**Hand-over after the visit to the city fleet department**

The department runs cars and people carriers from several depots and wants them washed without brushes, which scratch paint and signs. It needs an overhead touchless wash robot: the driver parks and stays in the car, and the machine soaks, foams, rinses and dries it. It buys by tender, and the cheapest bid that meets every line wins, so this is a middle-priced machine and cost weighs heavily. We plan 200 a year.

**The job**
- Cars up to 5.5 m long, 2.1 m wide and 2.0 m high, washed from 250 mm above the floor to the roof.
- One lap round a car in 45 s or less.
- Dry in the same bay, with no running water left after two passes.
- About 60 cars a day, in detergent and road salt. The bay is kept free of frost.

**The bay**
- 4.8 m wide, 3.8 m high and 10 m long. Cars drive in and reverse out.
- Floor and end wall are reinforced concrete. The block side walls carry nothing.
- The plant room gives 100 bar and 80 L/min of water, chemicals, air, and 400 V three-phase with 23.2 kW for the machine, pump apart.
- At most 1.5 t installed. No single lift over 650 kg, which is what the depots' trucks take.

**Safety**
- If the machine touches a car or a person, it may push with no more than 150 N at 500 mm above the floor. It must stop by itself and work again without new parts.
- EN ISO 13854 asks for 500 mm between moving and fixed parts where a body could be caught.
- A stop button on each side.

**Service**
The city's own fitters repair it with hand tools and catalogue spares.

**Our shop**
We are tube and sheet fabricators with lathes and mills. This volume won't pay for press tools or casting dies, and our pickling tank takes nothing over 2 m.

---

## What 80 L/min allows

A jet of 5.6 L/min at 100 bar cleans and pushes back with 13 N (0.093 kg/s × 141 m/s). The pump feeds 14 of them (78 L/min). That settles the layout.

| Layout | At the brief's limits | Verdict |
|---|---|---|
| Portal with jets on both sides and the roof | Ten jets a side and eight above need 157 L/min; front and rear are hit only at a slant | Pump too small |
| One arm on a cross trolley | Holds its distance to narrow cars, but adds a third drive and a second set of moving lines | Too dear |
| One inverted-L arm on a shaft at mid-bridge | Four jets above, ten at the side, two drives | Chosen |

The bridge runs along one side of the car, the arm swings half a turn round the end, and the bridge returns.

## Reach round the largest car

The leg hangs 1,425 mm from the shaft. Its padding's inner face is at 1,367 mm, 317 mm from a 2.1 m car. The arm turns with its shaft 200 mm short of the bumper. A square corner then lies √(1,050² + 200²) = 1,069 mm from the shaft, so the leg passes it by 298 mm at door height, and the bumper's middle by 1,167 mm. Higher up the leg leans inward, which leaves 123 mm at a body still square and 2.1 m wide at 2.0 m height, measured level.

The upright's jets are 190 mm apart. A 40° fan is 234 mm wide at the door, so neighbours overlap by 44 mm. The lowest jet has a 50° fan aimed 15° down and reaches 227 mm above the floor on a 2.1 m car, or 130 mm on one 1.87 m wide. At a square corner it reaches 495 mm − 301 mm × tan 40°, or about 243 mm. With the turn 600 mm short it would reach only about 360 mm there, and the upright's fans would leave stripes up to about 73 mm wide.

Three jets have 65° fans: the last upright one but one, and the second and third on the slant. With a 50° fan the first would only just meet the lowest one on a 2.1 m car; with 65° it reaches down to 700 − 321 × tan 32.5°, or about 495 mm, and the lowest fan begins at 552. With 40° fans the slant would leave an unwashed stripe on a body still wider than 1.94 m at 1.9 m height, or 2.07 m at 1.75 m. As it is, on a side 2.1 m wide the second slant jet washes down to 1,925 mm, the third from 1,953 to 1,676 and the fourth from 1,750, so no stripe is left.

Travel is 6,190 mm. The turn at the end wall sets how far in a car may stand, and the dryers pass the whole of a 5.5 m car with about 330 mm left for careless parking; with 360 mm less travel they would stop 30 mm short of its other bumper. An ultrasonic sensor on a boom finds the bumper at the entrance. It rides 1,020 mm to that side of the shaft, so at the far stop it is 1,020 + 200 = 1,220 mm short of the inner bumper. To measure the car's length, the bridge needs a second sensor on its rear face.

## Frame and rails

Four 150 × 6 posts stand on the floor. The concrete end wall carries the rails' far ends on a cross beam, which saves a third pair of posts. Tie beams over the bridge hold the gauge.

The bridge and arm weigh about 584 kg (estimate), so 1.43 kN a wheel. In the longest span, 4,615 mm, the 60 × 100 × 5 rail sees 1.43 kN × 1.89 m = 2.7 kN m, or 75 MPa, and sags 15 mm if taken as simply supported. Running on past the middle post reduces that. Each rail's butt weld lies in this span, so its fatigue life has to be worked out. At the entrance a wheel stands up to 780 mm past the front post, which bends the rail less: 1.43 kN × 0.78 m = 1.1 kN m. Wide cleat holes set each rail by 2.5 mm either way.

## Travel drive

- **Needed:** 140 N to reach 478 mm/s in 2 s, plus about 170 N of rolling resistance at 3 %.
- **Given:** 2.58 N m × 15 × 0.8 / 0.05 m = 620 N, from a 0.37 kW brake motor and a worm reducer.
- **Grip:** half the weight on the driven axle, 2.87 kN × 0.25 = 716 N, on polyurethane tyres.
- **Emergency:** the 2 N m brake gives 600 N and stops the bridge in about 110 mm.

Elastic couplings in the cross shaft take up weld distortion. The encoder sits on an idler, which doesn't slip. Keeper pins under the rails stop a wheel from climbing off.

## Swing drive and water

Water comes down through the shaft, so the reducer must be hollow. A size 075 worm box takes the 35 mm shaft with its 18.75 mm bore. Turning the arm up to 48°/s in 1.5 s needs about 11 N m plus seal drag; the servo gives 2.39 × 100 × 0.55 = 131 N m. The bore sets the size, not the torque.

With the jets off, the arm hangs about 180 N m on two 6208 bearings 68 mm apart, or 2.6 kN each.

The top pipe's plain wall sees 10 MPa × 52.3 / (2 × 4) = 65 MPa, and the leg's 43 MPa.

## A leg that gives way

A shear pin needs a new part after each touch, and a rubber joint would sag under the jets. I use a two-way knuckle: one spring presses a V cam onto two rollers, and the cam brings the leg back.

The jets set the spring. They push the leg outward with 6 × 13 N × 1.465 m + 4 × 13 N × 0.574 m = 144 N m, and the leg's weight takes back about 45. The spring's 3,570 N on rollers 36.2 mm off the axis holds 129 N m across the path, against the 99 that are left. Along the path, the 15° flanks hold 35 N m.

At 500 mm above the floor the lever is 1.95 m:

- along the path, 35 / 1.95 = 18 N;
- across it, at worst inward against the jets, (129 + 144 − 45) / 1.95 = 117 N as it yields, and about 138 N at the full 8° of tip. A spring 4 mm longer would press 680 N harder and reach about 150 N there, which leaves no margin.

A switch under the cam opens at about 3° of turn, 100 mm at the bumper. Along the path the leg can give 28°, or 915 mm, far more than either drive needs to stop; across it 8°, or 271 mm, against 34 mm to open the switch and 110 mm to stop the bridge.

## Dryers

Four 5.5 kW blowers ride on the bridge. A separate dryer gantry would need its own drive and a second set of moving lines. Air speed at the mouths is estimated at 65 m/s. One housing serves either hand, because its two cheeks are alike.

## Materials and processes at 200 a year

| Pieces | Material | Process |
|---|---|---|
| Posts, beams, rails | S235 | Sawn tube, laser-cut plates, welded, galvanised, painted |
| Bridge frame | S235 | The same, left in zinc |
| Covers | Stainless 304, 1.5 mm | Laser-cut, folded, powder coated |
| Wheels, tyres | PA6, polyurethane | Turned; moulded on |
| Axles, cross shafts | C45 | Turned or ground, zinc plated |
| Hollow shaft, top pipe, leg | Stainless 304 | Turned, sawn, bent, welded |
| Knuckle case, head, cheeks | Aluminium 6061-T6 | Sawn, milled |
| Cam, rollers | Stainless 420, 52 HRC | Turned, milled, hardened |
| Cam slider, ball nipple | Phosphor bronze | Turned |
| Blower housings, outlets | HDPE | Rotationally moulded, trimmed |
| Inlet cones | Stainless 304 | Spun |
| Padding | Foam | Extruded profile; routed sheet |

Closed tubes get vent holes for the zinc. Where bolts would crush a tube there are tapped pads or welded bushes. The leg and the fascias are longer than the pickling tank, so their welds are pickled by hand.

Motors, reducers, bearings, rotary union, slip ring, valves, nozzles and energy chain are catalogue parts.

## Cables and hoses

All lines cross from the right-hand middle post in one chain, which bends at 162 mm; the water hose needs 90. At the entrance end the chain's upper run carries itself over 3.62 m, against a rating of 3.8 m, which its maker has to confirm for the weight of these lines. So that the chain doesn't run out there, its tray reaches 1,735 mm past the arm on the post. Chain, lines and its own weight bend the tray with about 330 N m (estimate), or 54 MPa, and its end sags about 11 mm. The crash switch's lead goes up the shaft to a slip ring.

## Assembly and service

1. Anchor the posts and far beam; bolt on brackets, rails and ties.
2. Build the bridge on stands with drives and dryers, and lower it onto the rails. That takes about 4.0 m of height; in a 3.8 m bay, lift it between the rails without axles and wheels, rest it on props, push axles and wheels in from outside, and let it down.
3. Fit keeper pins, chain and covers, then the arm.
4. Draw up the knuckle's spring with its four long bolts. They still hold 9 mm of thread when it is slack, so a fitter can let it down safely.

## Check against the brief

| Target | Verdict |
|---|---|
| Car 5.5 × 2.1 × 2.0 m | Met for clearance with the car in the middle: 123 mm at a square roof corner, about 400 over the roof. Standing about 125 mm to one side, such a body is touched, so guides on the floor must be added |
| Washed from 250 mm up | Met for reach at the sill: 227 mm. At a square corner of a 2.1 m car it is 243, but about 252 if the jet is aimed 1° too high, so the lowest jet must point lower; the bite of the 65° fans, their overlap at a square roof corner, and the bumper's middle and ends are to be tested |
| Soaks and foams | Four soap nozzles and two foam bars; cover to be tested |
| Lap in 45 s | Met: about 40 s over the full stroke |
| Dry in two passes | To be tested |
| 60 cars a day, salt | To be tested |
| Bay 4.8 × 3.8 × 10 m | Met: 4.26 m over the mains box, 3.44 m high, 9.28 m swept |
| 100 bar, 80 L/min | Met: at most 78 L/min. It runs at 10 m/s in the DN12 hose, so the jets see somewhat less than 100 bar; loss to be measured, pressure test due |
| 23.2 kW | To be tested: 23.1 kW of rated motor output, draw not yet measured; at full output it would be about 26. At the estimated 4.8 kW a blower it is 22; any over 5 kW needs a narrower mouth |
| 1.5 t; 650 kg a lift | About 1.36 t and 550 kg, estimated; to be weighed |
| 150 N at 500 mm | 117 N as it yields, about 138 at full tip, calculated at rest; the blow of the leg at up to 1.2 m/s and the spring's tolerance have to be worked out; to be tested |
| Stops and resets itself | By design; to be tested |
| 500 mm body gap | **Missed:** 119 mm at the end wall, as little as 123 at the corners of a 2.1 m car, 282 at the hose plate, 407 at the posts |
| Stop button each side | Met: one on a post either side, 1.4 m up |
| Hand tools, catalogue spares | Met for drives, bearings and nozzles; **missed** for wheels, tyres and knuckle parts, which are ours |
| Cost | Not costed; to be priced before we bid |

Where the gap is missed, the yielding leg and its switch are the only guard so far. A light curtain at the entrance and light beams along both sides, close beside a 2.1 m car and lower than the leg's end, must stop the machine as soon as anyone walks in or gets out. Their places, mounts and circuit have to be worked out. Whether the beams see through splash and foam, and catch a foot beside a narrow car, has to be tested.

Other trade-offs:

- The 65° fans spread the same water wider, so their bite has to be tested. So has the overlap of the two slant ones at a square roof corner: their edges meet 1,069 mm from the shaft, which is where the corner of a 2.1 m car lies, so at best they barely touch.
- The bumper's middle is washed from far off: 1,167 mm, where a turn 600 mm short would make it 767. Whether that cleans has to be tested.
- The bumper's ends are hit at a slant, because the jets point at the shaft. At the corner of a flat bumper 2.1 m wide they strike at atan(200 / 1,050), or 11°, and cross it at 0.84/s × 1,069² / 200, or about 4.8 m/s; a turn 600 mm short would make that 30° and 2.0 m/s. Whether that cleans has to be tested.
- The hub's 50 mm seat in a 60.3 mm pipe is the place to watch under pressure. Its stress has to be worked out, and each welded arm is tested with 150 bar of cold water before it is fitted.

## Open before release and bid

The model that follows has no light curtain, no beams, no floor guides and no second length sensor yet, and its lowest jet still has to point lower. These changes and the proof of the hub, the rails' butt welds and the leg's push hold up its release; the missed gap and our own spares hold up the bid, which must meet every line. We have to ask the department whether it takes light guards in place of the gap, and spares from us; otherwise the layout and those parts must change.

design.py (build123d, millimetres) builds the pieces and their assembly, and ends with product, the parts list, where each made piece names the folder of its shop programs. Part 1 of 5:

FILE: design.py
"""Overhead touchless car wash robot: a bridge on two rails turns an inverted-L spray arm round the car and carries four dryers."""
import math

from build123d import *


# ---- Standards
SIDES = (-1, 1)  # left, right
PITCH = {3: 0.5, 4: 0.7, 5: 0.8, 6: 1, 8: 1.25, 10: 1.5, 12: 1.75, 14: 2, 16: 2}  # metric coarse
CLEAR = {3: 3.2, 4: 4.5, 5: 5.5, 6: 6.6, 8: 9, 10: 11, 12: 13.5, 14: 15.5, 16: 18}
FINE = 1.5  # metric fine
# Pipe threads are to ISO 7-1 and seal on the thread: a taper male R, with sealant, in a parallel female Rp. The taper is drawn plain
BSP_8, BSP_8_CORE, BSP_8_PITCH = 9.73, 8.6, 0.907  # R 1/8
BSP_4, BSP_4_CORE, BSP_4_PITCH = 13.16, 11.5, 1.337  # R 1/4
BSP_2, BSP_2_CORE, BSP_2_PITCH = 20.96, 18.75, 1.814  # R 1/2
BSP_IN, BSP_DEEP, BSP_SPARE = 10, 13, 2  # R 1/4 is tight this far in, and is cut this long; thread to spare lets a fitting be turned on to its aim
RIVET_HOLE, RIVET_HEAD = 9, 1.5  # blind rivet nut M6, where a wall is too thin or too soft to tap
SLIP, TIGHT = 0.04, 0.01  # play of a slip fit; k5 oversize of a bearing seat

# ---- Standing frame; the arm's shaft is at x = y = 0
POST, POST_WALL, POST_TOP, POST_X = 150, 6, 3340, 1965
MID_POST = 1835
POST_Y = (-2780, MID_POST)
BASE, BASE_T, ANCHORS = 250, 12, 190
BEAM, BEAM_WALL, BEAM_Z = 80, 4, 3045
FAR_BEAM_Y, FAR_PLATE_Z = 4300, 3020  # the far beam hangs on the bay's end wall by two more base plates
BAY_END = FAR_BEAM_Y + BEAM / 2 + BASE_T
BEAM_PLATE_W, BEAM_PLATE_T, BEAM_PLATE_SPAN, BEAM_BOLT_ROWS, BEAM_BOLT_GAP = 100, 12, (-110, 295), (-80, 268), 44
BEAM_BOLTS = [(s * BEAM_BOLT_GAP / 2, row) for s in SIDES for row in BEAM_BOLT_ROWS]
PAD_T, RAIL_PAD = 15, (84, 60)  # tapped pads, so that no bolt crushes a tube
GUSSET, GUSSET_T = 200, 8
TIE_FOOT_T, TIE_BOLTS = 8, (90, 116)  # a beam over the bridge ties each pair of posts, and so holds the rails' gauge
TIE_BEAM_L, TIE_BEAM_Z = 2 * POST_X + POST, POST_TOP + PAD_T + TIE_FOOT_T + BEAM / 2
POST_FACE = POST_X - POST / 2
BEAM_END = POST_FACE - PAD_T - BEAM_PLATE_T
BRACKET_TIP = 1340
RAIL_W, RAIL_H, RAIL_WALL, RAIL_X = 60, 100, 5, 1335
RAIL_NEAR, RAIL_FAR, RAIL_JOINT = 4260, 3900, 440  # a rail of 8160 is two lengths, butt-welded
RAIL_Z = BEAM_Z + BEAM / 2
RAIL_TOP = RAIL_Z + RAIL_H
CLEAT, CLEAT_L, CLEAT_HOLES, CLEAT_HOLE, CLEAT_WASHER = (100, 65, 7), 70, (38, 78), 17, (13, 30, 6)  # wide holes set each rail by 2.5 either way
CLEAT_X = RAIL_X + RAIL_W / 2
STOP, STOP_L, BUFFER = (100, 100, 12), 50, 50
TRAVEL = (-3440, 2750)  # from buffer to buffer; at the far one the leg clears the end wall by 120 however it points
LAP = (-1200, 2200)  # where the arm turns round a small car, 3.8 m long; the far flag checks the count on each lap
LIGHT, LIGHT_WALL = 40, 3  # the light square tube
FLAG_L, FLAG_LEAD = 600, 550  # a switch meets its flag this far before the buffer; the ramp from full speed takes 480
STATION_Z, STATION_EARS, STATION_GLAND = 1400, 100, -22  # a stop button on each side of the bay
MAINS, MAINS_X, MAINS_Z, MAINS_EARS = (240, 150, 300), 2020, 2580, 360
MAINS_GLANDS = (-100, -69, -44, -21, 4, 29, 52, 75, 98)
POST_EARTH_Z, WALL_EARTH, LUG_T, LUG_L, LUG_BARREL = 2290, (-113, 2880), 2, 20.5, 6.8  # earth screws
HOSE_PLATE, HOSE_PLATE_T, HOSE_PLATE_Z = (125, 140), 8, 600

# ---- Covers
SKIN, SKIN_R, SIDE_R, COVER_HOLE = 1.5, 8, 2, 7
FRONT, BACK = -255, 845
MID_Y = (FRONT + BACK) / 2
FASCIA_W, FASCIA_TOP, FASCIA_FOLD, FASCIA_DEEP, FASCIA_CORNER = 2850, 2970, 2693, 115, 20
FLOOR_Z = 2614  # underside of the bridge's frame
FASCIA_LOW = FLOOR_Z - RIVET_HEAD - SKIN
BAND = 50  # the top and bottom bands lean back by this
HOOD_TOP, HOOD_FOLD, HOOD_DEEP, HOOD_SIDE, HOOD_LIP = 3322, 3220, 100, 75, 25
FASCIA_SCREWS, HOOD_SCREWS, HOOD_SCREW_IN = (-1100, -350, 350, 1100), (3020, 3180), 50
LAMP, LAMP_X, LAMP_Z = (295, 32, 5), -1037, 2941

# ---- Bridge frame
WALL_X, WALL_T, WALL_TOP, WALL_IN = 1200, 5, 3315, 20
WALL_OUT = WALL_X + WALL_T
HOOD_W = 2 * (WALL_OUT + SKIN)
GIRDER, GIRDER_WALL, GIRDER_IN = (50, 100), 3, 95
GIRDER_Y = (FRONT + GIRDER_IN, BACK - GIRDER_IN)
GIRDER_Z = FASCIA_TOP - SKIN - RIVET_HEAD - GIRDER[1] / 2
GIRDER_LOW, GIRDER_BACK = GIRDER_Z - GIRDER[1] / 2, GIRDER_Y[0] + GIRDER[0] / 2
SILL_Z = FLOOR_Z + LIGHT / 2
TIE, TIE_L = (25, 25, 4), GIRDER_Y[1] - GIRDER_Y[0] - LIGHT
CARRIER_Y, CARRIER_Z = (175, 435), 2870  # the two girders under the dryers
CARRIER_FRONT, CARRIER_BACK = CARRIER_Y[0] - GIRDER[0] / 2, CARRIER_Y[1] + GIRDER[0] / 2
CARRIER_LOW, CARRIER_TOP = CARRIER_Z - GIRDER[1] / 2, CARRIER_Z + GIRDER[1] / 2
BUSH, BUSH_L, BUSH_HOLE = (16, 2.5), 106, 16.25  # welded through the dryer beams, so that no bolt crushes them
CHEEK_X, CHEEK_W, GEARBOX_PLATE_W, LOOM_REST_X = 995, 88, 96, (720, 1100)
CRADLE_W, CRADLE_T, CRADLE_R, CRADLE_Z, CRADLE_TOP = 480, 6, 8, 2650, (2960, 2900)
HANGER_X, HANGER_T, HANGER_R, HANGER_Z, HANGER_FRONT, HANGER_LIP = 550, 3, 4, 2632, 70, 30
SHELF_W, SHELF_T, SHELF_Z = 220, 5, 2878
HOSE_SLOT, HOSE_Y, HOSE_Z = (230, 28, 12), 285, 2790
WINDOW, WINDOW_AT = (146, 124, 16), (-52, 2740)

# ---- Travel
TREAD, WHEEL_D, WHEEL_W, WHEEL_RIM, WHEEL_LEAD_IN = 100, 132, 94, 15, 2  # the flanges reach past the rail's round corners, with 2 of play a side
WHEEL_CORE = 88  # under a polyurethane tyre, which grips a soapy rail
AXLE_Y, AXLE_Z = (GIRDER_Y[0] + 40, GIRDER_Y[1] - 40), RAIL_TOP + TREAD / 2
AXLE_D, JOURNAL, AXLE_START, AXLE_STUB, AXLE_HOLE = 30, 25, 890, 55, 46
WHEEL_X = RAIL_X - WHEEL_W / 2
AXLE_L = WHEEL_X + WHEEL_W - AXLE_START
WHEEL_WASHER_T, LOCK_T = 2.5, 2.5
AXLE_TAP = (24, 29)  # tapped, drilled
UCFL_BOLTS = 117  # UCFL206
KEY_8, KEY_10 = (8, 7, 4), (10, 8, 5)  # DIN 6885: width, height, depth in the shaft
WHEEL_KEY, SHAFT_KEY = 50, 70
WHEEL_KEY_AT = WHEEL_X + 33 - AXLE_START
COUPLING_D, COUPLING_L, COUPLING_HUB, COUPLING_HOLE = 65, 90, 35, 8.2  # an elastic coupling at each end of a line shaft takes up the frame's weld distortion
COUPLING_GAP, COUPLING_BOLTS = COUPLING_L - 2 * COUPLING_HUB, COUPLING_L - COUPLING_HUB
COUPLING_X = (160, AXLE_START - COUPLING_GAP / 2)
GEAR_SHAFT_L, LINE_SHAFT_L = 2 * COUPLING_X[0] - COUPLING_GAP, COUPLING_X[1] - COUPLING_X[0] - COUPLING_GAP
TETHER, TETHER_T, STANDOFF_L, ENCODER_PORT, ENCODER_GRUB = (-35, -42), 1, 50, 18, 42  # the encoder is on an idler, which doesn't slip
TRAVEL_RATIO, TRAVEL_CENTRES, TRAVEL_CASE, TRAVEL_PILOT, TRAVEL_BOLTS, TRAVEL_FACE = 15, 50, 85, 70, 85, 80  # worm gearbox, size 050
KEEPER_Y, KEEPER_D, KEEPER_L, KEEPER_STUD, KEEPER_GAP = (90, 500), 24, 120, 29, 1.5
KEEPER_Z = RAIL_Z - KEEPER_GAP - KEEPER_D / 2
SWITCH_Y, SWITCH_Z, SWITCH_L, SWITCH_GAP = -115, 3125, 72, 5
SWITCH_TIP = RAIL_X - RAIL_W / 2 - LIGHT - SWITCH_GAP

# ---- Energy chain
TOW_D, TOW_WALL, TOW_Y, TOW_Z, TOW_END, TOW_TIES = 42, 3, 75, 2740, 1840, (1650, 1700)
TOW_FLANGE, TOW_BOLTS, TOW_T = 100, 72, 6
CHAIN_X, CHAIN_W, CHAIN_H, CHAIN_PITCH, CHAIN_Y, CHAIN_SIDE, CHAIN_PIN = 1785, 160, 66, 100, 130, 6, 16
CHAIN_LOWER, CHAIN_BEND, CHAIN_UPPER = 18, 5, 19
CHAIN_LINKS, CHAIN_KINK = CHAIN_LOWER + CHAIN_BEND + CHAIN_UPPER, 180 / CHAIN_BEND
CHAIN_R = CHAIN_PITCH / 2 / math.sin(math.radians(CHAIN_KINK / 2))
CHAIN_Z = TOW_Z - TOW_D / 2 - TOW_T - CHAIN_H / 2
CHAIN_LOW = CHAIN_Z - 2 * CHAIN_R
CHAIN_TURN = CHAIN_Y + CHAIN_UPPER * CHAIN_PITCH
CHAIN_END = CHAIN_TURN - CHAIN_LOWER * CHAIN_PITCH
CHAIN_SCREWS, CHAIN_SCREW_IN = 80, 15
TRAY, TRAY_START, TRAY_L, TRAY_SCREWS = (200, 60, 3), 100, 4250, 176
TRAY_Z = CHAIN_LOW - CHAIN_H / 2 - TRAY[2]
TRAY_ARM_L = 220
TRAY_CLEAT_TAP, TRAY_CLEAT_ANCHORS = 40, (60, 140)  # out from the wall; down it, and apart
LANES = {"dryers": (-56, 20), "travel": (-39, 11), "servo": (-27.5, 9), "feedback": (-18, 7), "signals": (-7, 12), "water": (11.5, 21),
         "soap": (30, 12), "foam": (43.5, 12), "air": (54.5, 8), "earth": (63, 7)}  # place across the chain, diameter
CABLE_BEND = 3.2  # radius of a bend, in diameters
HOSE_R = 100  # no bend of the water hose is tighter: it is SAE 100R17 DN12, for 210 bar and a least radius of 90
LOOM_Z = 2750  # the lines cross from the chain to the bridge at this height
COUPLER_Y = {"water": -16, "soap": -52, "foam": 20, "air": 52}

# ---- Swing
SPINDLE_Z = CRADLE_Z + CRADLE_T
HOUSING_D, HOUSING_H, HOUSING_PILOT, HOUSING_WAIST = 140, 114, 90, 71
BEARING, BEARING_AT, BEARING_FLOAT = (40, 80, 18), (6, 74), 0.5  # 6208
DRAIN_D, DRAIN_AT = 5, 96
SWING_RATIO, SWING_CENTRES, SWING_CASE, SWING_PILOT, SWING_BOLTS, SWING_FACE = 100, 75, 112, 95, 115, 135  # worm gearbox, size 075
SWING_Z = SPINDLE_Z + HOUSING_H + SWING_CASE / 2
SHAFT_D, SHAFT_DRIVE, SHAFT_BORE, SHAFT_TOP, SHAFT_THREAD = 60, 35, BSP_2_CORE, 310, (91, 104)
SPINDLE_KEY, SHAFT_SHOULDER, SHAFT_PORT = 50, 49, 18
FLANGE_D, FLANGE_T, FLANGE_SEAT, FLANGE_Z, FLANGE_BOSS, FLANGE_R = 100, 12, 50, 2554, (68, 22), 40
FLANGE_SCREWS = [(FLANGE_R * math.cos(math.radians(a)), FLANGE_R * math.sin(math.radians(a))) for a in (65, 115, 245, 295)]  # a key passes the pipe
DOWEL_D, DOWEL_L, DOWEL_AT = 6, 20, (FLANGE_R, 0)  # the arm goes on one way only
ARM_LEAD, WIRE_WAY, WIRE_AT = 3.5, 5, (-FLANGE_R, 0)  # the crash switch's lead goes up through both flanges,
WIRE_R, WIRE_IN, WIRE_GROOVE = 15.5, -20, (12, 265)  # slants in under the lip seal, and lies potted in a groove up to the slip ring
SLIP_RING_D, SLIP_RING_H, SLIP_RING_Z, SLIP_RING_GRUB = 86, 40, 2889, 46
SPIGOT, SPIGOT_L, GROOVE_D, GROOVE_W = 32, 25, 27.2, 4  # for an O-ring 27 x 3
COLLAR_D, COLLAR_H, HOME_Z, HOME_TIP, HOME_SEAT = 55, 18, 2952, 39, (8.1, 15.5)  # the collar's bolt ends in a seat in the shaft: its diameter, and its floor
STAY_T, STAY_R, STAY_X, STAY_W = 3, 4, 72, 110
SWIVEL_Z = SPINDLE_Z + SHAFT_TOP
INLET_Z = SWIVEL_Z + 70

# ---- Arm; in its own frame x runs from the shaft to the leg
ARM_ANGLE = 196
PIPE_D, PIPE_WALL, PIPE_Z, PIPE_TAIL, PIPE_END = 60.3, 4, 2450, -160, 720
NECK_D, NECK_SEAT, NECK_FLOOR, NECK_CONE, WATERWAY = 55, 50, 17, (40, 3), 22  # the neck stands on the cone that the drill leaves in the pipe's wall
TAIL_D, TAIL_L = 60, 18
PIPE_SEAT, WELD_SPIGOT = PIPE_D - 2 * PIPE_WALL - 0.3, 5  # a spigot centres each piece that is welded to a pipe
TOP_JETS = [55 + 185 * k for k in range(4)]
NIPPLE_D, NIPPLE_BORE, NIPPLE_END = 14, 8, 16
NIPPLE_SEAT, NIPPLE_SPIGOT, BRANCH_ROOT, BRANCH_L = 11, 4, PIPE_D / 2, 155
JET_Y = BRANCH_ROOT + BRANCH_L + 12
PIPE_TIES, LEAD_WRAP = {640: 210, 380: 210, -110: 0}, (160, 330, 65)  # they hold the lead: along the pipe, degrees round it from +y; the wrap's width
LEG_D, LEG_WALL, LEG_R, LEG_X, LEG_SLANT, KNEE_Z, TIP_Z = 32, 3, 80, 1425, 21, 1555, 240
SLANT_L = (PIPE_Z - KNEE_Z) / math.cos(math.radians(LEG_SLANT))
ELBOW_X = LEG_X - SLANT_L * math.sin(math.radians(LEG_SLANT))
LEG_END, LEG_SEAT = TIP_Z + 20, LEG_D - 2 * LEG_WALL - 0.3
SLANT_JETS, UPRIGHT_JETS = [200 + 175 * k for k in range(4)], [95 + 190 * k for k in range(6)]  # down from the elbow, and from the knee
SILL_AIM = 15  # the lowest jet points down; its wide fan reaches to 130 above the floor at the car's side
BOSS_D, BOSS_L, BOSS_SEAT, BOSS_SPIGOT, BOSS_DRILLED, NOZZLE_L = 20, 24, 14, 7, 17, 14
SLEEVE, SLEEVE_START, SLEEVE_SLOT, STRIP = (116, 104, 38), 150, 22, (24, 3)
STRIP_AT = SLEEVE[1] / 2 - STRIP[1] - 1
WRAP_W, WRAP_T, WRAP_EDGE = 100, 50, 12
WRAP_GROOVE = (LEG_D + 0.2, LEG_D / 2 + 0.1)
WRAP_TIES = (80, 120)  # before and after the elbow

# ---- Breakaway knuckle
# The case tips on two pins of the socket, and the leg's pivot turns in the case. One spring presses a V cam, keyed to the pivot, onto two rollers on
# the socket: with 3570 N it holds the leg with 35 N m along its path and 129 N m across it, and brings it back. Either move lifts the cam off the crash switch.
KNUCKLE, BREAKAWAY, TIP = 770, 28, 8
SOCKET_D, SOCKET_FLATS, SOCKET_FACE, SOCKET_STUB = 70, 58, 13, -42
SOCKET_BACK = PIPE_END - KNUCKLE
PIN_D, PIN_IN, PIN_HEAD, PIN_TAP = 16, 12, (20, 2.5), (10, 14)  # a pin is drawn out by its tapped hole
PIN_ROOT, PIN_LEAD_IN = 15.5, 0.6  # its pressed end passes through the bush without touching the lining, and a cone leads the journal in
PIN_BUSH, PIN_BUSH_FLANGE, PIN_PLAY = (18, 12), (24, 1), 0.2
PIN_SEAT = SOCKET_FLATS / 2 + PIN_PLAY + PIN_BUSH_FLANGE[1]  # rollers and cheeks begin here
ROLLER_D, ROLLER_W, ROLLER_CROWN = 40, 12, 36
PIN_OUT = ROLLER_W + PIN_BUSH_FLANGE[1] + 2 * PIN_PLAY
JOWL = (88, 15, 40)  # a cheek of the case
JOWL_Y, JOWL_HOLES, JOWL_TAP = PIN_SEAT + JOWL[1] / 2, 16, (15, 18)
CASE, CASE_WALL, CASE_END, CASE_BOLT_X, CASE_TAP = 100, 4, 141, 36, (33, 37)  # square, so that the spring has room
CASE_START, MOUTH_T = SOCKET_FACE - JOWL[2], 8
MOUTH_FACE = CASE_START - MOUTH_T
MOUTH = (SOCKET_FLATS / math.cos(math.radians(TIP)) - 2 * MOUTH_FACE * math.tan(math.radians(TIP)), SOCKET_FLATS + 2)  # its edges stop the tipping
CAM_D, CAM_BORE, CAM_FACE, CAM_BACK, CAM_RECESS, CAM_SLOPE = 90, 32, 14.5, 27, 1, 15
CAM_APEX = ROLLER_D / 2 / math.cos(math.radians(CAM_SLOPE))
CAM_SCREWS, CAM_SCREW_Z, CAM_COUNTERBORE, CAM_LIFT = (20, 54), 22.5, 11, 10
SLIDER_D, SLIDER_PLAY, SLIDER_T, SLIDER_HUB, SLIDER_L, SLIDER_BORE = 74, 0.3, 8, 47, 68, 30
CAM_KEY, CAM_KEY_AT, SLIDING_KEY = 40, 72, (KEY_8[0] + 2 * SLIP, *KEY_8[1:])
SPRING_D, SPRING_WIRE, SPRING_COILS, SPRING_L, SPRING_FREE = 71, 11, 4, 88, 109
SPRING_AT = CAM_BACK + SLIDER_T
SEAT_AT, SEAT_T, SEAT_PILOT, SEAT_THREAD, SEAT_RELIEF = SPRING_AT + SPRING_L, 10, 5, 33, 3  # the spring's collar, M33 x 1.5
SPANNER_HOLE = (5, 6)
THRUST, THRUST_AT = (35, 52, 12), SEAT_AT + SEAT_T  # 51107; it takes the spring and 4900 N from the water
HEAD_FRONT, HEAD_FLOOR, HEAD_BACK, HEAD_BUSH = THRUST_AT + 2, THRUST_AT + THRUST[2], 200, (39, 40)
HEAD_SPIGOT = CASE - 2 * CASE_WALL - 0.4
PADDLE_T, PADDLE_SLOT, PADDLE_FACE = 12, 56, (21, 38)  # at the end of the turn two faces lie flat on the slot's walls, over this stretch
PADDLE_AT = HEAD_BACK - PADDLE_T
PIVOT_START, PIVOT_END, PIVOT_BORE = 18, 208, 16
BALL_D, BALL_FRONT, BALL_NECK, BALL_COLLAR, BALL_TAIL, BALL_BORE = 25, -8, 19, (24, 2.5), (20, 18), 13
BALL_GROOVE, TAIL_GROOVE, TAIL_SEAL_AT = (29, 3.3), (16.8, 2.7), 30  # for O-rings 24 x 2.5 and 16 x 2
BALL_LAND = 0.8  # the groove's dry flank lies this near the ball's equator, so that the water can't press the ring into the gap
BALL_SEAL_AT = BALL_LAND - BALL_GROOVE[1] / 2
CRASH_D, CRASH_L, CRASH_GAP = 8, 60, 1.4  # it drops out at 0.6 of lift: 3 degrees of turn, or 1 of tip
LEG_START, WRAP_START = KNUCKLE + PIVOT_END, KNUCKLE + HEAD_BACK + 2

# ---- Dryers
FAN_X, FAN_HAND = (-850, -350, 350, 850), (-1, 1, -1, 1)  # hand: the side on which the throat lies
DECK_W, DECK_T = 330, 8
DECK_HOLES = [(s * 146, y) for s in SIDES for y in CARRIER_Y]
FOOT_H, FOOT_A, FOOT_HOLES = 132, 216, (89, 229)  # IEC 132S
FAN_Z = CARRIER_TOP + DECK_T + FOOT_H
FAN_PLATE_Y = CARRIER_BACK + 1
SHOULDER_Y = FAN_PLATE_Y - 7
FAN_PLATE_D, GUARD_T = 410, 2
IMPELLER_D, IMPELLER_W, IMPELLER_BACK, IMPELLER_EYE = 340, 80, 35, 272
CONE_T, CONE_MOUTH, CONE_THROAT, CONE_DEEP, CONE_LIP, CONE_R = 1, 330, 258, 90, 8, 4
GASKET = (348, 366)
SCROLL_R, SCROLL_STEP, SCROLL_W, SCROLL_WALL, SCROLL_EDGE, SCROLL_EYE, SCROLL_SCREWS = 288, 14, 190, 5, 20, 346, 382
THROAT, THROAT_LOW = 250, -280
THROAT_X = SCROLL_R + SCROLL_STEP - THROAT / 2
SCROLL_Y = FAN_PLATE_Y + WALL_T + RIVET_HEAD + SCROLL_W / 2
OUTLET_WALL, OUTLET_EDGE, OUTLET_LAP, OUTLET_SCREWS, OUTLET_SCREW_Z, OUTLET_WASHER = 4, 8, 40, 140, 18, (6.4, 18, 1.6)
GRILLE_T, GRILLE_LOW, GRILLE_LIP, GRILLE_SLOT, GRILLE_BAR = 1.5, -2, (200, 32), (10, 84), 2.5
GRILLE_W = SCROLL_W + 2 * (RIVET_HEAD + GRILLE_T)
COLLAR = (THROAT + 1 + 2 * OUTLET_WALL, GRILLE_W + 1 + 2 * OUTLET_WALL, SCROLL_EDGE + 0.5 + OUTLET_WALL)
SIDE_OUTLET = [(OUTLET_LAP, 0, *COLLAR), (-5, 0, *COLLAR), (-87, -27, 300, 180, 20), (-160, -27, 300, 120, 20)]  # height, shift, width, depth, corner
ROOF_OUTLET = [(OUTLET_LAP, 0, *COLLAR), (-5, 0, *COLLAR), (-150, -27, 284, 220, 105)]
SIDE_MOUTH, ROOF_MOUTH = (270, 70), (240, 95)  # the narrowest place on the air's way: 0.93 m3/s leave at 65 m/s, for 3 kPa and 4.8 kW at the shaft

# ---- Chemical and foam lines
CHEM_D, CHEM_WALL, CHEM_Y, CHEM_Z, CHEM_START, CHEM_END = 16, 2, 100, 2662, 290, 1195
STEM_X, STEM_L = 385, 105
DROP_D, DROP_WALL, DROP_X, DROP_END, GRIP = 20, 2, 1455, 2292, 18  # a tube goes GRIP into a crimp fitting
LINK_START, ELBOW_IN = WALL_OUT + 27, 12
FOAM_D, FOAM_WALL, FOAM_X, FOAM_Y, FOAM_Z, FOAM_IN = 40, 4.5, 1245, 250, 2560, 22
FOAM_TUBE_L, FOAM_BAR_L, FOAM_CLIPS = 140, 330, (2650, 2690)
CLIP_W, CLIP_SCREWS, CLIP_GAP, CLIP_EARS = 18, 64, 2, (12, 8)  # two screws draw each clip's cap down, so that the jets can't turn the bar; the ears of base and cap
FOAM_JETS, FOAM_AIM = [70 + 100 * k for k in range(3)], 50  # aimed this far below level, the fans of the two bars overlap on the tallest car's roof
FOAM_AIR_Z, FOAM_FEED_Z, FOAM_PACK = 11, 18, 100  # solution and air meet in the inlet, and foam up in a pack in the upright tube
VALVE_PORTS, VALVE_SCREWS, VALVE_Z = 28, 64, 2880
VALVE_Y = {"air": CARRIER_Y[0], "foam": FOAM_Y + VALVE_PORTS / 2, "soap": 360}
REGULATORS, REGULATOR, REGULATOR_PORTS = ((470, 2690), (590, 2740)), (40, 28, 20), 20  # each sets the air of one foam bar: the right, the left

# ---- Sensor boom and junction boxes
BOOM_D, BOOM_WALL, BOOM_Z, BOOM_ROOT, HEAD_Y = 28, 3, 2760, -140, -1020
HEAD_D, HEAD_H, HEAD_BORE, HEAD_Z, CAN_D, CAN_WALL, CAN_L = 60, 76, 46, 2715, 50, 2, 115
BOOM_TIP, HEAD_STEP, SENSOR = HEAD_Y + 18, 6, (30, 18)
BOOM_HOLE, BOOM_HOLE_IN = 16, 70
BOOM_SEAT, BOOM_SOCKET_D, BOOM_SOCKET_L, BOOM_SOCKET_FLOOR, BOOM_SCREWS = BOOM_D + 0.2, 45, 85, 5, (48, 72)
BOX, BOX_WALL, BOX_Y, SIGNAL_X, POWER_X = (200, 120, 70), 3, -20, 470, 790
BOX_Z = SHELF_Z + SHELF_T
BOX_FEET, LID_SCREWS = (170, 70), (186, 106)
BOX_GLANDS, SIGNAL_PORT, POWER_PORT = (-64, -32, 0, 32, 64), 17, 32
BOARD, BOARD_HOLES, BOARD_Z = (176, 84, 1.6), (96, 74), 11

UP = (Align.CENTER, Align.CENTER, Align.MIN)
CUT = Mode.SUBTRACT
X, Y, Z = Vector(1, 0, 0), Vector(0, 1, 0), Vector(0, 0, 1)
DOWN_SLANT = Vector(math.sin(math.radians(LEG_SLANT)), 0, -math.cos(math.radians(LEG_SLANT)))


def at(origin, z=Z, x=None, y=None):
    """A place: its origin, its z, and its x or y."""
    x = y.cross(z) if y is not None else x if x is not None else Y if abs(z.X) > 0.5 else X
    return Plane(origin, x_dir=x, z_dir=z).location


def rod(d, z0, z1, mode=Mode.ADD):
    with Locations((0, 0, z0)):
        Cylinder(d / 2, z1 - z0, align=UP, mode=mode)


def slab(w, h, z0, z1, mode=Mode.ADD):
    with Locations((0, 0, z0)):
        Box(w, h, z1 - z0, align=UP, mode=mode)


def hexagon(af, z0, z1, mode=Mode.ADD):
    with BuildPart(mode=Mode.PRIVATE) as prism:
        with BuildSketch(Plane.XY.offset(z0)):
            RegularPolygon(af / 2, 6, major_radius=False)
        extrude(amount=z1 - z0)
    add(prism.part, mode=mode)


def rims(builder, *circles):
    """The round edges about z, each named by diameter and height."""
    return [e for e in builder.edges().filter_by(GeomType.CIRCLE) if any(abs(2 * e.radius - d) < 0.25 and (e.arc_center - Z * z).length < 0.01 for d, z in circles)]


def corners(w, h):
    return [(a * w / 2, b * h / 2) for a in SIDES for b in SIDES]


def ring_of(d, count=4, start=45):
    return [(d / 2 * math.cos(math.radians(start + 360 * k / count)), d / 2 * math.sin(math.radians(start + 360 * k / count))) for k in range(count)]


def box_section(w, h, wall):
    with BuildSketch() as section:
        RectangleRounded(w, h, 2 * wall)
        RectangleRounded(w - 2 * wall, h - 2 * wall, wall, mode=CUT)
    return section.sketch


def tube_section(d, wall):
    with BuildSketch() as section:
        Circle(d / 2)
        Circle(d / 2 - wall, mode=CUT)
    return section.sketch


def angle_section(w, h, wall):
    with BuildSketch() as section:
        Polygon((0, 0), (w, 0), (w, wall), (wall, wall), (wall, h), (0, h), align=None)
    return section.sketch


def folded_section(plane, points, t, r):
    """Sheet whose outside runs through the points and always turns left, with bends of inside radius r."""
    outer = [Vector(p) for p in points]
    lefts = [Z.cross((b - a).normalized()) for a, b in zip(outer, outer[1:])]
    inner = [p + (a + b) * (t / (1 + a.dot(b))) for p, a, b in zip(outer, lefts[:1] + lefts, lefts + lefts[-1:])]
    with BuildSketch(plane) as section:
        Polygon(*outer, *inner[::-1], align=None)
        for bends, radius in ((outer, r + t), (inner, r)):
            fillet([section.vertices().sort_by_distance(p)[0] for p in bends[1:-1]], radius)
    return section.sketch


def keyseat(d, key, length, z):
    """The floor of a keyseat on the +x side of a shaft along z."""
    with BuildSketch(Plane((d / 2 - key[2], 0, z), x_dir=Z, z_dir=X)) as floor:
        SlotOverall(length, key[0])
    return floor.sketch


def keyway_top(d, key):
    return d / 2 + key[1] - key[2] + 0.3


def keyway(d, key, z0, z1):
    """A hub's keyway on the +x side."""
    top = keyway_top(d, key)
    with Locations((top / 2, 0)):
        slab(top, key[0], z0, z1, CUT)


# ======== Standing frame
POST_TAP_Z = [z + way * ears / 2 - BASE_T for z, ears in ((STATION_Z, STATION_EARS), (MAINS_Z, MAINS_EARS)) for way in SIDES] + [POST_EARTH_Z - BASE_T]  # one post serves in all four places


def make_post():
    with BuildPart() as post:
        extrude(box_section(POST, POST, POST_WALL), POST_TOP - BASE_T)
        with Locations(*[at((0, 0, z), -Y) for z in POST_TAP_Z]):
            rod(6, 0, POST, CUT)
    return post.part


def make_base_plate():
    with BuildPart() as plate:
        with BuildSketch():
            RectangleRounded(BASE, BASE, 15)
            Circle(25, mode=CUT)  # drains the zinc
            with Locations(*corners(ANCHORS, ANCHORS)):
                Circle(CLEAR[16] / 2, mode=CUT)
        extrude(amount=BASE_T)
    return plate.part


def make_beam_plate():
    with BuildPart() as plate:
        with BuildSketch():
            with Locations((0, sum(BEAM_PLATE_SPAN) / 2)):
                RectangleRounded(BEAM_PLATE_W, BEAM_PLATE_SPAN[1] - BEAM_PLATE_SPAN[0], 8)
            Circle(20, mode=CUT)  # drains the zinc
            with Locations(*BEAM_BOLTS):
                Circle(CLEAR[12] / 2, mode=CUT)
        extrude(amount=BEAM_PLATE_T)
    return plate.part


def make_gusset():
    with BuildPart() as gusset:
        with BuildSketch():
            Polygon((12, 0), (GUSSET, 0), (GUSSET, 15), (15, GUSSET), (0, GUSSET), (0, 12), align=None)
        extrude(amount=GUSSET_T / 2, both=True)
    return gusset.part


def make_post_pad():
    with BuildPart() as pad:
        with BuildSketch():
            with Locations((0, sum(BEAM_PLATE_SPAN) / 2)):
                RectangleRounded(BEAM, BEAM_PLATE_SPAN[1] - BEAM_PLATE_SPAN[0], 8)
            with Locations(*BEAM_BOLTS):
                Circle(12 / 2, mode=CUT)
        extrude(amount=PAD_T)
    return pad.part


def make_rail_pad():
    with BuildPart() as pad:
        with BuildSketch():
            with Locations((sum(CLEAT_HOLES) / 2, 0)):
                RectangleRounded(*RAIL_PAD, 8)
            with Locations(*[(x, 0) for x in CLEAT_HOLES]):
                Circle(12 / 2, mode=CUT)
        extrude(amount=PAD_T)
    return pad.part


def make_cross_beam():
    with BuildPart() as beam:
        extrude(box_section(BEAM, BEAM, BEAM_WALL), 2 * BEAM_END)
    return beam.part


def make_post_cap():
    with BuildPart() as cap:
        with BuildSketch():
            RectangleRounded(POST, POST, 2 * POST_WALL)
            Circle(25, mode=CUT)  # drains the zinc
            with Locations(*corners(*TIE_BOLTS)):
                Circle(12 / 2, mode=CUT)
        extrude(amount=PAD_T)
    return cap.part


def make_tie_foot():
    with BuildPart() as foot:
        with BuildSketch():
            RectangleRounded(POST, POST, 2 * POST_WALL)
            with Locations(*corners(*TIE_BOLTS)):
                Circle(CLEAR[12] / 2, mode=CUT)
        extrude(amount=TIE_FOOT_T)
    return foot.part


def make_tie_beam():
    with BuildPart() as beam:
        extrude(box_section(BEAM, BEAM, BEAM_WALL), TIE_BEAM_L / 2, both=True)
    return beam.part


def make_rail_bracket():
    with BuildPart() as bracket:
        extrude(box_section(BEAM, BEAM, BEAM_WALL), BEAM_END - BRACKET_TIP)
    return bracket.part


def make_rail(length=RAIL_NEAR):
    with BuildPart() as rail:
        extrude(box_section(RAIL_W, RAIL_H, RAIL_WALL), length)
    return rail.part


def make_far_rail():
    return make_rail(RAIL_FAR)


def make_rail_cleat():
    with BuildPart() as cleat:
        extrude(angle_section(*CLEAT), CLEAT_L / 2, both=True)
        with Locations(*[at((x, 0, 0), Y) for x in CLEAT_HOLES]):
            rod(CLEAT_HOLE, 0, CLEAT[2], CUT)
    return cleat.part


def make_end_stop():
    with BuildPart() as stop:
        extrude(angle_section(*STOP), STOP_L / 2, both=True)
        with Locations(at((0, TREAD / 2, 0), X)):
            rod(CLEAR[10], 0, STOP[2], CUT)
    return stop.part


def make_rail_flag():
    with BuildPart() as flag:
        extrude(box_section(LIGHT, LIGHT, LIGHT_WALL), FLAG_L / 2, both=True)
    return flag.part


TRAY_ARM_HOLES = [POST_FACE - CHAIN_X + s * TRAY_SCREWS / 2 for s in SIDES]
TRAY_HOLES = [(s * TRAY_SCREWS / 2, y - TRAY_START) for y in (MID_POST, BAY_END - TRAY_CLEAT_TAP) for s in SIDES]
TRAY_CHAIN_HOLES = [(s * CHAIN_SCREWS / 2, CHAIN_END - CHAIN_SCREW_IN - TRAY_START) for s in SIDES]


def make_tray_arm():
    with BuildPart() as arm:
        extrude(box_section(LIGHT, LIGHT, LIGHT_WALL), TRAY_ARM_L)
        with Locations(*[at((0, 0, z), Y) for z in TRAY_ARM_HOLES]):
            rod(RIVET_HOLE, 0, LIGHT, CUT)
    return arm.part


def make_tray_cleat():
    """It carries the tray's far end on the wall; x is down."""
    down, apart = TRAY_CLEAT_ANCHORS
    with BuildPart() as cleat:
        extrude(angle_section(*CLEAT), TRAY[0] / 2, both=True)
        with Locations(*[at((down, 0, s * apart / 2), Y) for s in SIDES]):
            rod(CLEAR[16], 0, CLEAT[2], CUT)
        with Locations(*[at((0, TRAY_CLEAT_TAP, s * TRAY_SCREWS / 2), X) for s in SIDES]):
            rod(6, 0, CLEAT[2], CUT)
    return cleat.part


def make_chain_tray():
    w, h, wall = TRAY
    with BuildPart() as tray:
        with BuildSketch():
            Rectangle(w, h, align=(Align.CENTER, Align.MIN))
            with Locations((0, wall)):
                Rectangle(w - 2 * wall, h, align=(Align.CENTER, Align.MIN), mode=CUT)
        extrude(amount=TRAY_L)
        with Locations(*[at((x, 0, z), Y) for x, z in TRAY_HOLES + TRAY_CHAIN_HOLES]):
            rod(CLEAR[6], 0, wall, CUT)
    return tray.part


COUPLER_THREAD = {"water": 24, "soap": 16, "foam": 16, "air": 16}


def make_hose_plate():
    with BuildPart() as plate:
        with BuildSketch():
            RectangleRounded(*HOSE_PLATE, 12, align=(Align.MAX, Align.CENTER))
            for line, y in COUPLER_Y.items():
                with Locations((CHAIN_X + LANES[line][0] - POST_FACE, y)):
                    Circle(COUPLER_THREAD[line] / 2 + 0.25, mode=CUT)
        extrude(amount=HOSE_PLATE_T)
    return plate.part


# ======== Bridge frame; upright plates are drawn with x along the rails and y up
def make_girder():
    with BuildPart() as girder:
        extrude(box_section(*GIRDER, GIRDER_WALL), WALL_X, both=True)
        with Locations(*[at((0, 0, z), Y) for z in FASCIA_SCREWS]):
            rod(RIVET_HOLE, 0, GIRDER[1], CUT)
    return girder.part


def make_dryer_beam():
    with BuildPart() as beam:
        extrude(box_section(*GIRDER, GIRDER_WALL), WALL_X, both=True)
        with Locations(*[at((0, 0, x + a), Y) for x in FAN_X for a, _ in DECK_HOLES[::2]]):
            rod(BUSH_HOLE, -GIRDER[1], GIRDER[1], CUT)
    return beam.part


def make_beam_bush():
    with BuildPart() as bush:
        extrude(tube_section(*BUSH), BUSH_L)
    return bush.part


def make_sill():
    with BuildPart() as sill:
        extrude(box_section(LIGHT, LIGHT, LIGHT_WALL), WALL_X, both=True)
        with Locations(*[at((0, 0, z), -Y) for z in FASCIA_SCREWS]):
            rod(RIVET_HOLE, 0, LIGHT, CUT)
    return sill.part


def make_loom_rest():
    """It stands on the sill; the lines from the chain lie on it, each tied through a hole."""
    top = LOOM_Z - LANES["water"][1] / 2 - FLOOR_Z - LIGHT
    with BuildPart() as rest:
        with BuildSketch() as outline:
            Polygon((-14, 0), (14, 0), (14, top - 55), (44, top - 25), (190, top - 25), (190, top), (-14, top), align=None)
            fillet(outline.vertices().filter_by_position(Axis.Y, 1, top), 6)
            with Locations((110, top - 11)), GridLocations(20, 1, 8, 1):
                Circle(3, mode=CUT)
        extrude(amount=WALL_T)
    return rest.part


def make_side_tie():
    with BuildPart() as tie:
        extrude(angle_section(*TIE), TIE_L / 2, both=True)
    return tie.part


HOOD_TAPS = [(y, z) for y in (FRONT + HOOD_SCREW_IN, BACK - HOOD_SCREW_IN) for z in HOOD_SCREWS]
VALVE_TAPS = [(y + s * VALVE_SCREWS / 2, VALVE_Z) for y in VALVE_Y.values() for s in SIDES]
WALL_TAPS = {5: HOOD_TAPS + VALVE_TAPS + [(FOAM_Y, z) for z in FOAM_CLIPS]}
WIRE_HOLE = (80, BOX_Z + SIGNAL_PORT)


def make_end_wall():
    """Its origin is on its lower edge, beside the arm's shaft."""
    near, far = FRONT + WALL_IN, BACK - WALL_IN
    holes = {
        AXLE_HOLE: [(y, AXLE_Z) for y in AXLE_Y],
        CLEAR[14]: [(y, AXLE_Z + s * UCFL_BOLTS / 2) for y in AXLE_Y for s in SIDES],
        CLEAR[8]: [(TOW_Y + a, TOW_Z + b) for a, b in corners(TOW_BOLTS, TOW_BOLTS)],
        CLEAR[6]: [WALL_EARTH, *REGULATORS],
        12.5: [(SWITCH_Y, SWITCH_Z)],
        24.5: [(CHEM_Y, CHEM_Z)],
        30: [WIRE_HOLE],
        **WALL_TAPS,
        20: [*[(y, z) for y in GIRDER_Y for z in (GIRDER_Z, SILL_Z)], *[(y, CARRIER_Z) for y in CARRIER_Y]],  # these vent the tubes in the zinc bath
    }
    with BuildPart() as wall:
        with BuildSketch(), Locations((0, -FLOOR_Z)):
            Polygon((near + 45, FLOOR_Z), (far - 45, FLOOR_Z), (far, FASCIA_FOLD), (far, HOOD_FOLD), (far - 45, WALL_TOP), (near + 45, WALL_TOP), (near, HOOD_FOLD), (near, FASCIA_FOLD), align=None)
            for d, places in holes.items():
                with Locations(*places):
                    Circle(d / 2, mode=CUT)
            with Locations(*[(y, KEEPER_Z) for y in KEEPER_Y]):
                SlotCenterToCenter(5, 16.5, rotation=90, mode=CUT)  # sets each keeper's gap under the rail
            with Locations(WINDOW_AT):
                RectangleRounded(*WINDOW, mode=CUT)
            with Locations((HOSE_Y, HOSE_Z)):
                RectangleRounded(*HOSE_SLOT, mode=CUT)
        extrude(amount=WALL_T)
    return wall.part


def cheek_outline(width, hooked=True):
    """It stands behind a girder, and may hook under it; the origin is on the axle."""
    back, low, top, half = GIRDER_BACK - AXLE_Y[0], GIRDER_LOW - AXLE_Z, WALL_TOP - AXLE_Z, width / 2
    foot = [(back, low), (back - 40, low), (back - 40, low - 28), (half, low - 28)] if hooked else [(back, low + 5), (30, low + 5), (30, -80), (half, -55)]
    return [*foot, (half, top), (-half, top), (-half, low + 150), (back, low + 117)]


def make_axle_cheek():
    with BuildPart() as cheek:
        with BuildSketch():
            Polygon(*cheek_outline(CHEEK_W), align=None)
            with Locations(TETHER):
                Circle(6 / 2, mode=CUT)
            Circle(AXLE_HOLE / 2, mode=CUT)
            with GridLocations(1, UCFL_BOLTS, 1, 2):
                Circle(CLEAR[14] / 2, mode=CUT)
        extrude(amount=WALL_T)
    return cheek.part


def make_gearbox_plate():
    with BuildPart() as plate:
        with BuildSketch():
            Polygon(*cheek_outline(GEARBOX_PLATE_W, hooked=False), align=None)
            Circle(TRAVEL_PILOT / 2 + 0.2, mode=CUT)
            with Locations(*ring_of(TRAVEL_BOLTS)):
                Circle(CLEAR[8] / 2, mode=CUT)
        extrude(amount=WALL_T)
    return plate.part


CRADLE_EDGE = [(CARRIER_FRONT, CRADLE_TOP[1]), (-50, CRADLE_TOP[1]), (-95, CRADLE_TOP[0]), (GIRDER_BACK, CRADLE_TOP[0])]
SERVO_WINDOW, SERVO_WINDOW_AT, BOOM_WIRE_AT, BOOM_WIRE_HOLE = (96, 186, 8), (SWING_CENTRES, 2781), (-108, BOOM_Z), 20


def make_cradle():
    half, high = CRADLE_W / 2, CRADLE_TOP[0] - CRADLE_Z
    with BuildPart() as cradle:
        extrude(folded_section(Plane.XZ.offset(-CARRIER_FRONT), [(-half, high), (-half, 0), (half, 0), (half, high)], CRADLE_T, CRADLE_R), CARRIER_FRONT - GIRDER_BACK, dir=-Y)
        with BuildSketch(Plane.YZ), Locations((0, -CRADLE_Z)):
            Polygon(*CRADLE_EDGE[2::-1], (CARRIER_FRONT, CRADLE_TOP[0]), align=None)
            with Locations(SERVO_WINDOW_AT):
                RectangleRounded(*SERVO_WINDOW)
            with Locations(BOOM_WIRE_AT):
                Circle(BOOM_WIRE_HOLE / 2)
        extrude(amount=CRADLE_W, both=True, mode=CUT)
        rod(HOUSING_PILOT + 0.4, 0, CRADLE_T, CUT)
        with Locations(*ring_of(SWING_BOLTS)):
            rod(CLEAR[8], 0, CRADLE_T, CUT)
    return cradle.part


def make_pipe_hanger():
    with BuildPart() as hanger:
        extrude(folded_section(Plane.XZ.offset(-CARRIER_BACK), [(0, CARRIER_LOW - HANGER_Z), (0, 0), (HANGER_LIP, 0)], HANGER_T, HANGER_R), CARRIER_BACK - HANGER_FRONT, dir=-Y)
        with BuildSketch(Plane.YZ), Locations((0, -HANGER_Z)):
            with Locations((HANGER_FRONT, CHEM_Z + 0.25)):
                SlotCenterToCenter(2 * (CHEM_Y - HANGER_FRONT), CHEM_D + 0.5)
            with Locations((HOSE_Y, HOSE_Z)):
                RectangleRounded(*HOSE_SLOT)
        extrude(amount=HANGER_T, mode=CUT)
    return hanger.part


MOTOR_FEET = [(s * FOOT_A / 2, SHOULDER_Y - back) for s in SIDES for back in FOOT_HOLES]


def make_motor_deck():
    with BuildPart() as deck:
        with BuildSketch():
            with Locations((0, (CARRIER_FRONT + FAN_PLATE_Y) / 2)):
                RectangleRounded(DECK_W, FAN_PLATE_Y - CARRIER_FRONT, 8)
                RectangleRounded(110, 160, 20, mode=CUT)
            with Locations(*MOTOR_FEET, *DECK_HOLES):
                Circle(CLEAR[10] / 2, mode=CUT)
        extrude(amount=DECK_T)
    return deck.part


SCROLL_RING = ring_of(SCROLL_SCREWS, 4, 30)[::2] + ring_of(SCROLL_SCREWS, 4, 60)[1::2] + [(0, SCROLL_SCREWS / 2)]  # none below, where the beam lies


def make_fan_plate():
    with BuildPart() as plate:
        with BuildSketch():
            Circle(FAN_PLATE_D / 2)
            Circle(40, mode=CUT)
            with Locations(*SCROLL_RING):
                Circle(COVER_HOLE / 2, mode=CUT)
        extrude(amount=WALL_T)
    return plate.part


def make_box_shelf():
    with BuildPart() as shelf:
        with BuildSketch():
            with Locations((0, (GIRDER_BACK + CARRIER_FRONT) / 2 - BOX_Y)):
                Rectangle(SHELF_W, CARRIER_FRONT - GIRDER_BACK)
            with Locations(*corners(*BOX_FEET)):
                Circle(2, mode=CUT)
        extrude(amount=SHELF_T)
    return shelf.part


def make_boom_plate():
    low, high = FLOOR_Z + LIGHT - BOOM_Z, GIRDER_LOW - BOOM_Z
    with BuildPart() as plate:
        with BuildSketch():
            with Locations((0, (low + high) / 2)):
                Rectangle(100, high - low)
            Circle(BOOM_SOCKET_D / 2 + 0.1, mode=CUT)
        extrude(amount=DECK_T / 2, both=True)
    return plate.part


def make_boom_socket():
    with BuildPart() as socket:
        rod(BOOM_SOCKET_D, 0, BOOM_SOCKET_L)
        rod(BOOM_SEAT, BOOM_SOCKET_FLOOR, BOOM_SOCKET_L, CUT)
        Hole(BOOM_D / 2 - BOOM_WALL)
        chamfer(rims(socket, (BOOM_SEAT, BOOM_SOCKET_L), (BOOM_SOCKET_D, BOOM_SOCKET_L)), 1)
        with Locations(*[at((0, 0, z), X) for z in BOOM_SCREWS]):
            rod(8, 0, BOOM_SOCKET_D, CUT)
    return socket.part


# ======== Covers; x across, y back from the face, z up from the lower edge
FASCIA_PROFILE = [(FASCIA_DEEP, FASCIA_TOP - FASCIA_LOW), (0, FASCIA_TOP - FASCIA_LOW), (0, FASCIA_FOLD - FASCIA_LOW), (BAND, 0), (FASCIA_DEEP, 0)]
FASCIA_HOLES = [(0, BOOM_Z - FASCIA_LOW, BOOM_D + 6), (LAMP_X, LAMP_Z - FASCIA_LOW, 10)]
WALL_SLIT, WALL_SLIT_FROM = 9, WALL_IN - 3
HOOD_PROFILE = [(HOOD_DEEP, HOOD_TOP - FASCIA_TOP), (BAND, HOOD_TOP - FASCIA_TOP), (0, HOOD_FOLD - FASCIA_TOP), (0, 0), (HOOD_LIP, 0)]
HOOD_LIP_W, HOOD_SIDE_SPAN = 2 * WALL_X - 6, (SKIN_R + 4, HOOD_FOLD - FASCIA_TOP - 5)


def make_fascia(holes=FASCIA_HOLES):
    high, half, bend = FASCIA_TOP - FASCIA_LOW, FASCIA_W / 2, SKIN + SKIN_R
    with BuildPart() as fascia:
        extrude(folded_section(Plane.YZ, FASCIA_PROFILE, SKIN, SKIN_R), half, both=True)
        with BuildSketch(Plane.XZ):  # the top corners are round
            with Locations((half - FASCIA_CORNER, high - FASCIA_CORNER)):
                Rectangle(FASCIA_CORNER, FASCIA_CORNER, align=Align.MIN)
                Circle(FASCIA_CORNER, mode=CUT)
            with Locations((half - FASCIA_CORNER, high - bend - SKIN)):
                Rectangle(FASCIA_CORNER, bend + SKIN, align=Align.MIN)
            mirror(about=Plane.YZ)
        extrude(amount=FASCIA_DEEP, both=True, mode=CUT)
        with Locations(*[(s * (WALL_X + WALL_T / 2), WALL_SLIT_FROM + FASCIA_DEEP / 2) for s in SIDES]):
            slab(WALL_SLIT, FASCIA_DEEP, high - SKIN, high, CUT)
        with Locations(*[(x, GIRDER_IN) for x in FASCIA_SCREWS]):
            rod(COVER_HOLE, 0, high, CUT)
        for x, z, d in holes:
            with Locations(at((x, 0, z), Y)):
                rod(d, 0, SKIN, CUT)
    return fascia.part


def make_rear_fascia():
    return make_fascia(holes=[])


END_FOLD = FASCIA_FOLD - FASCIA_LOW + 1.5  # a fascia's end clears the inside of its bends


def make_fascia_end(side=1):
    """It closes a wing, inside the fascia's edge."""
    high = FASCIA_TOP - FASCIA_LOW - SKIN
    with BuildPart() as end:
        extrude(folded_section(Plane.XZ.offset(-FASCIA_DEEP), [(0, SKIN), (0, high), (-FASCIA_CORNER - 25, high)], SKIN, FASCIA_CORNER - 2 * SKIN), FASCIA_DEEP - SKIN, dir=-Y)
        with BuildSketch(Plane.YZ):
            Polygon((SKIN, END_FOLD), (SKIN, SKIN), (BAND + 5, SKIN), (BAND - 1, SKIN + 4), align=None)
            with Locations((0, high + SKIN - FASCIA_CORNER)):
                Rectangle(SKIN + SKIN_R, FASCIA_CORNER, align=Align.MIN)
        extrude(amount=FASCIA_DEEP, both=True, mode=CUT)
        if side < 0:
            mirror(about=Plane.YZ, mode=Mode.REPLACE)
    return end.part


def make_fascia_end_left():
    return make_fascia_end(-1)

def make_upper_cover():
    half, bend = HOOD_W / 2, SKIN + SIDE_R
    low, high = HOOD_SIDE_SPAN
    with BuildPart() as cover:
        extrude(folded_section(Plane.YZ, HOOD_PROFILE, SKIN, SKIN_R), half - bend - 0.5, both=True)
        with Locations(*[(s * (HOOD_LIP_W / 2 + 10), 0) for s in SIDES]):
            slab(20, 2 * HOOD_LIP, 0, low, CUT)
        extrude(folded_section(Plane.XY.offset(low), [(-half, HOOD_SIDE), (-half, 0), (half, 0), (half, HOOD_SIDE)], SKIN, SIDE_R), high - low, dir=Z)
        with Locations(*[at((0, HOOD_SCREW_IN, z - FASCIA_TOP), X) for z in HOOD_SCREWS]):
            rod(COVER_HOLE - 1, -HOOD_W, HOOD_W, CUT)
    return cover.part


# ======== Travel
def make_wheel():
    with BuildPart() as wheel:
        rod(WHEEL_CORE, 0, WHEEL_W)
        rod(WHEEL_D, 0, WHEEL_RIM)
        rod(WHEEL_D, WHEEL_W - WHEEL_RIM, WHEEL_W)
        rod(JOURNAL, 0, WHEEL_W, CUT)
        chamfer(rims(wheel, (WHEEL_D, 0), (WHEEL_D, WHEEL_W)), 4)
        chamfer(rims(wheel, (WHEEL_D, WHEEL_RIM), (WHEEL_D, WHEEL_W - WHEEL_RIM)), WHEEL_LEAD_IN)
        chamfer(rims(wheel, (JOURNAL, 0), (JOURNAL, WHEEL_W)), 0.8)
        keyway(JOURNAL, KEY_8, 0, WHEEL_W)
    return wheel.part


def make_tyre():
    with BuildPart() as tyre:
        rod(TREAD, WHEEL_RIM, WHEEL_W - WHEEL_RIM)
        rod(WHEEL_CORE, 0, WHEEL_W, CUT)
    return tyre.part


def make_stub_axle():
    shoulder = WHEEL_X - AXLE_START
    with BuildPart() as axle:
        rod(JOURNAL - SLIP, 0, AXLE_L)
        rod(AXLE_D, AXLE_STUB, shoulder)
        chamfer(rims(axle, (JOURNAL, 0), (JOURNAL, AXLE_L), (AXLE_D, AXLE_STUB)), 1)
        rod(10, AXLE_L - AXLE_TAP[0], AXLE_L, CUT)
        rod(10 - PITCH[10], AXLE_L - AXLE_TAP[1], AXLE_L, CUT)
        extrude(keyseat(JOURNAL, KEY_8, WHEEL_KEY, WHEEL_KEY_AT), JOURNAL, mode=CUT)
        with Locations(at((0, 0, COUPLING_HUB / 2), X)):
            rod(COUPLING_HOLE, -JOURNAL, JOURNAL, CUT)
    return axle.part


def make_cross_shaft(length):
    """Ground bar, f7, with a cross hole for a coupling's bolt at each end."""
    with BuildPart() as shaft:
        rod(JOURNAL - SLIP, -length / 2, length / 2)
        chamfer(shaft.edges().filter_by(GeomType.CIRCLE), 1)
        with Locations(*[at((0, 0, s * (length - COUPLING_HUB) / 2), X) for s in SIDES]):
            rod(COUPLING_HOLE, -JOURNAL, JOURNAL, CUT)
    return shaft.part


def make_line_shaft():
    return make_cross_shaft(LINE_SHAFT_L)
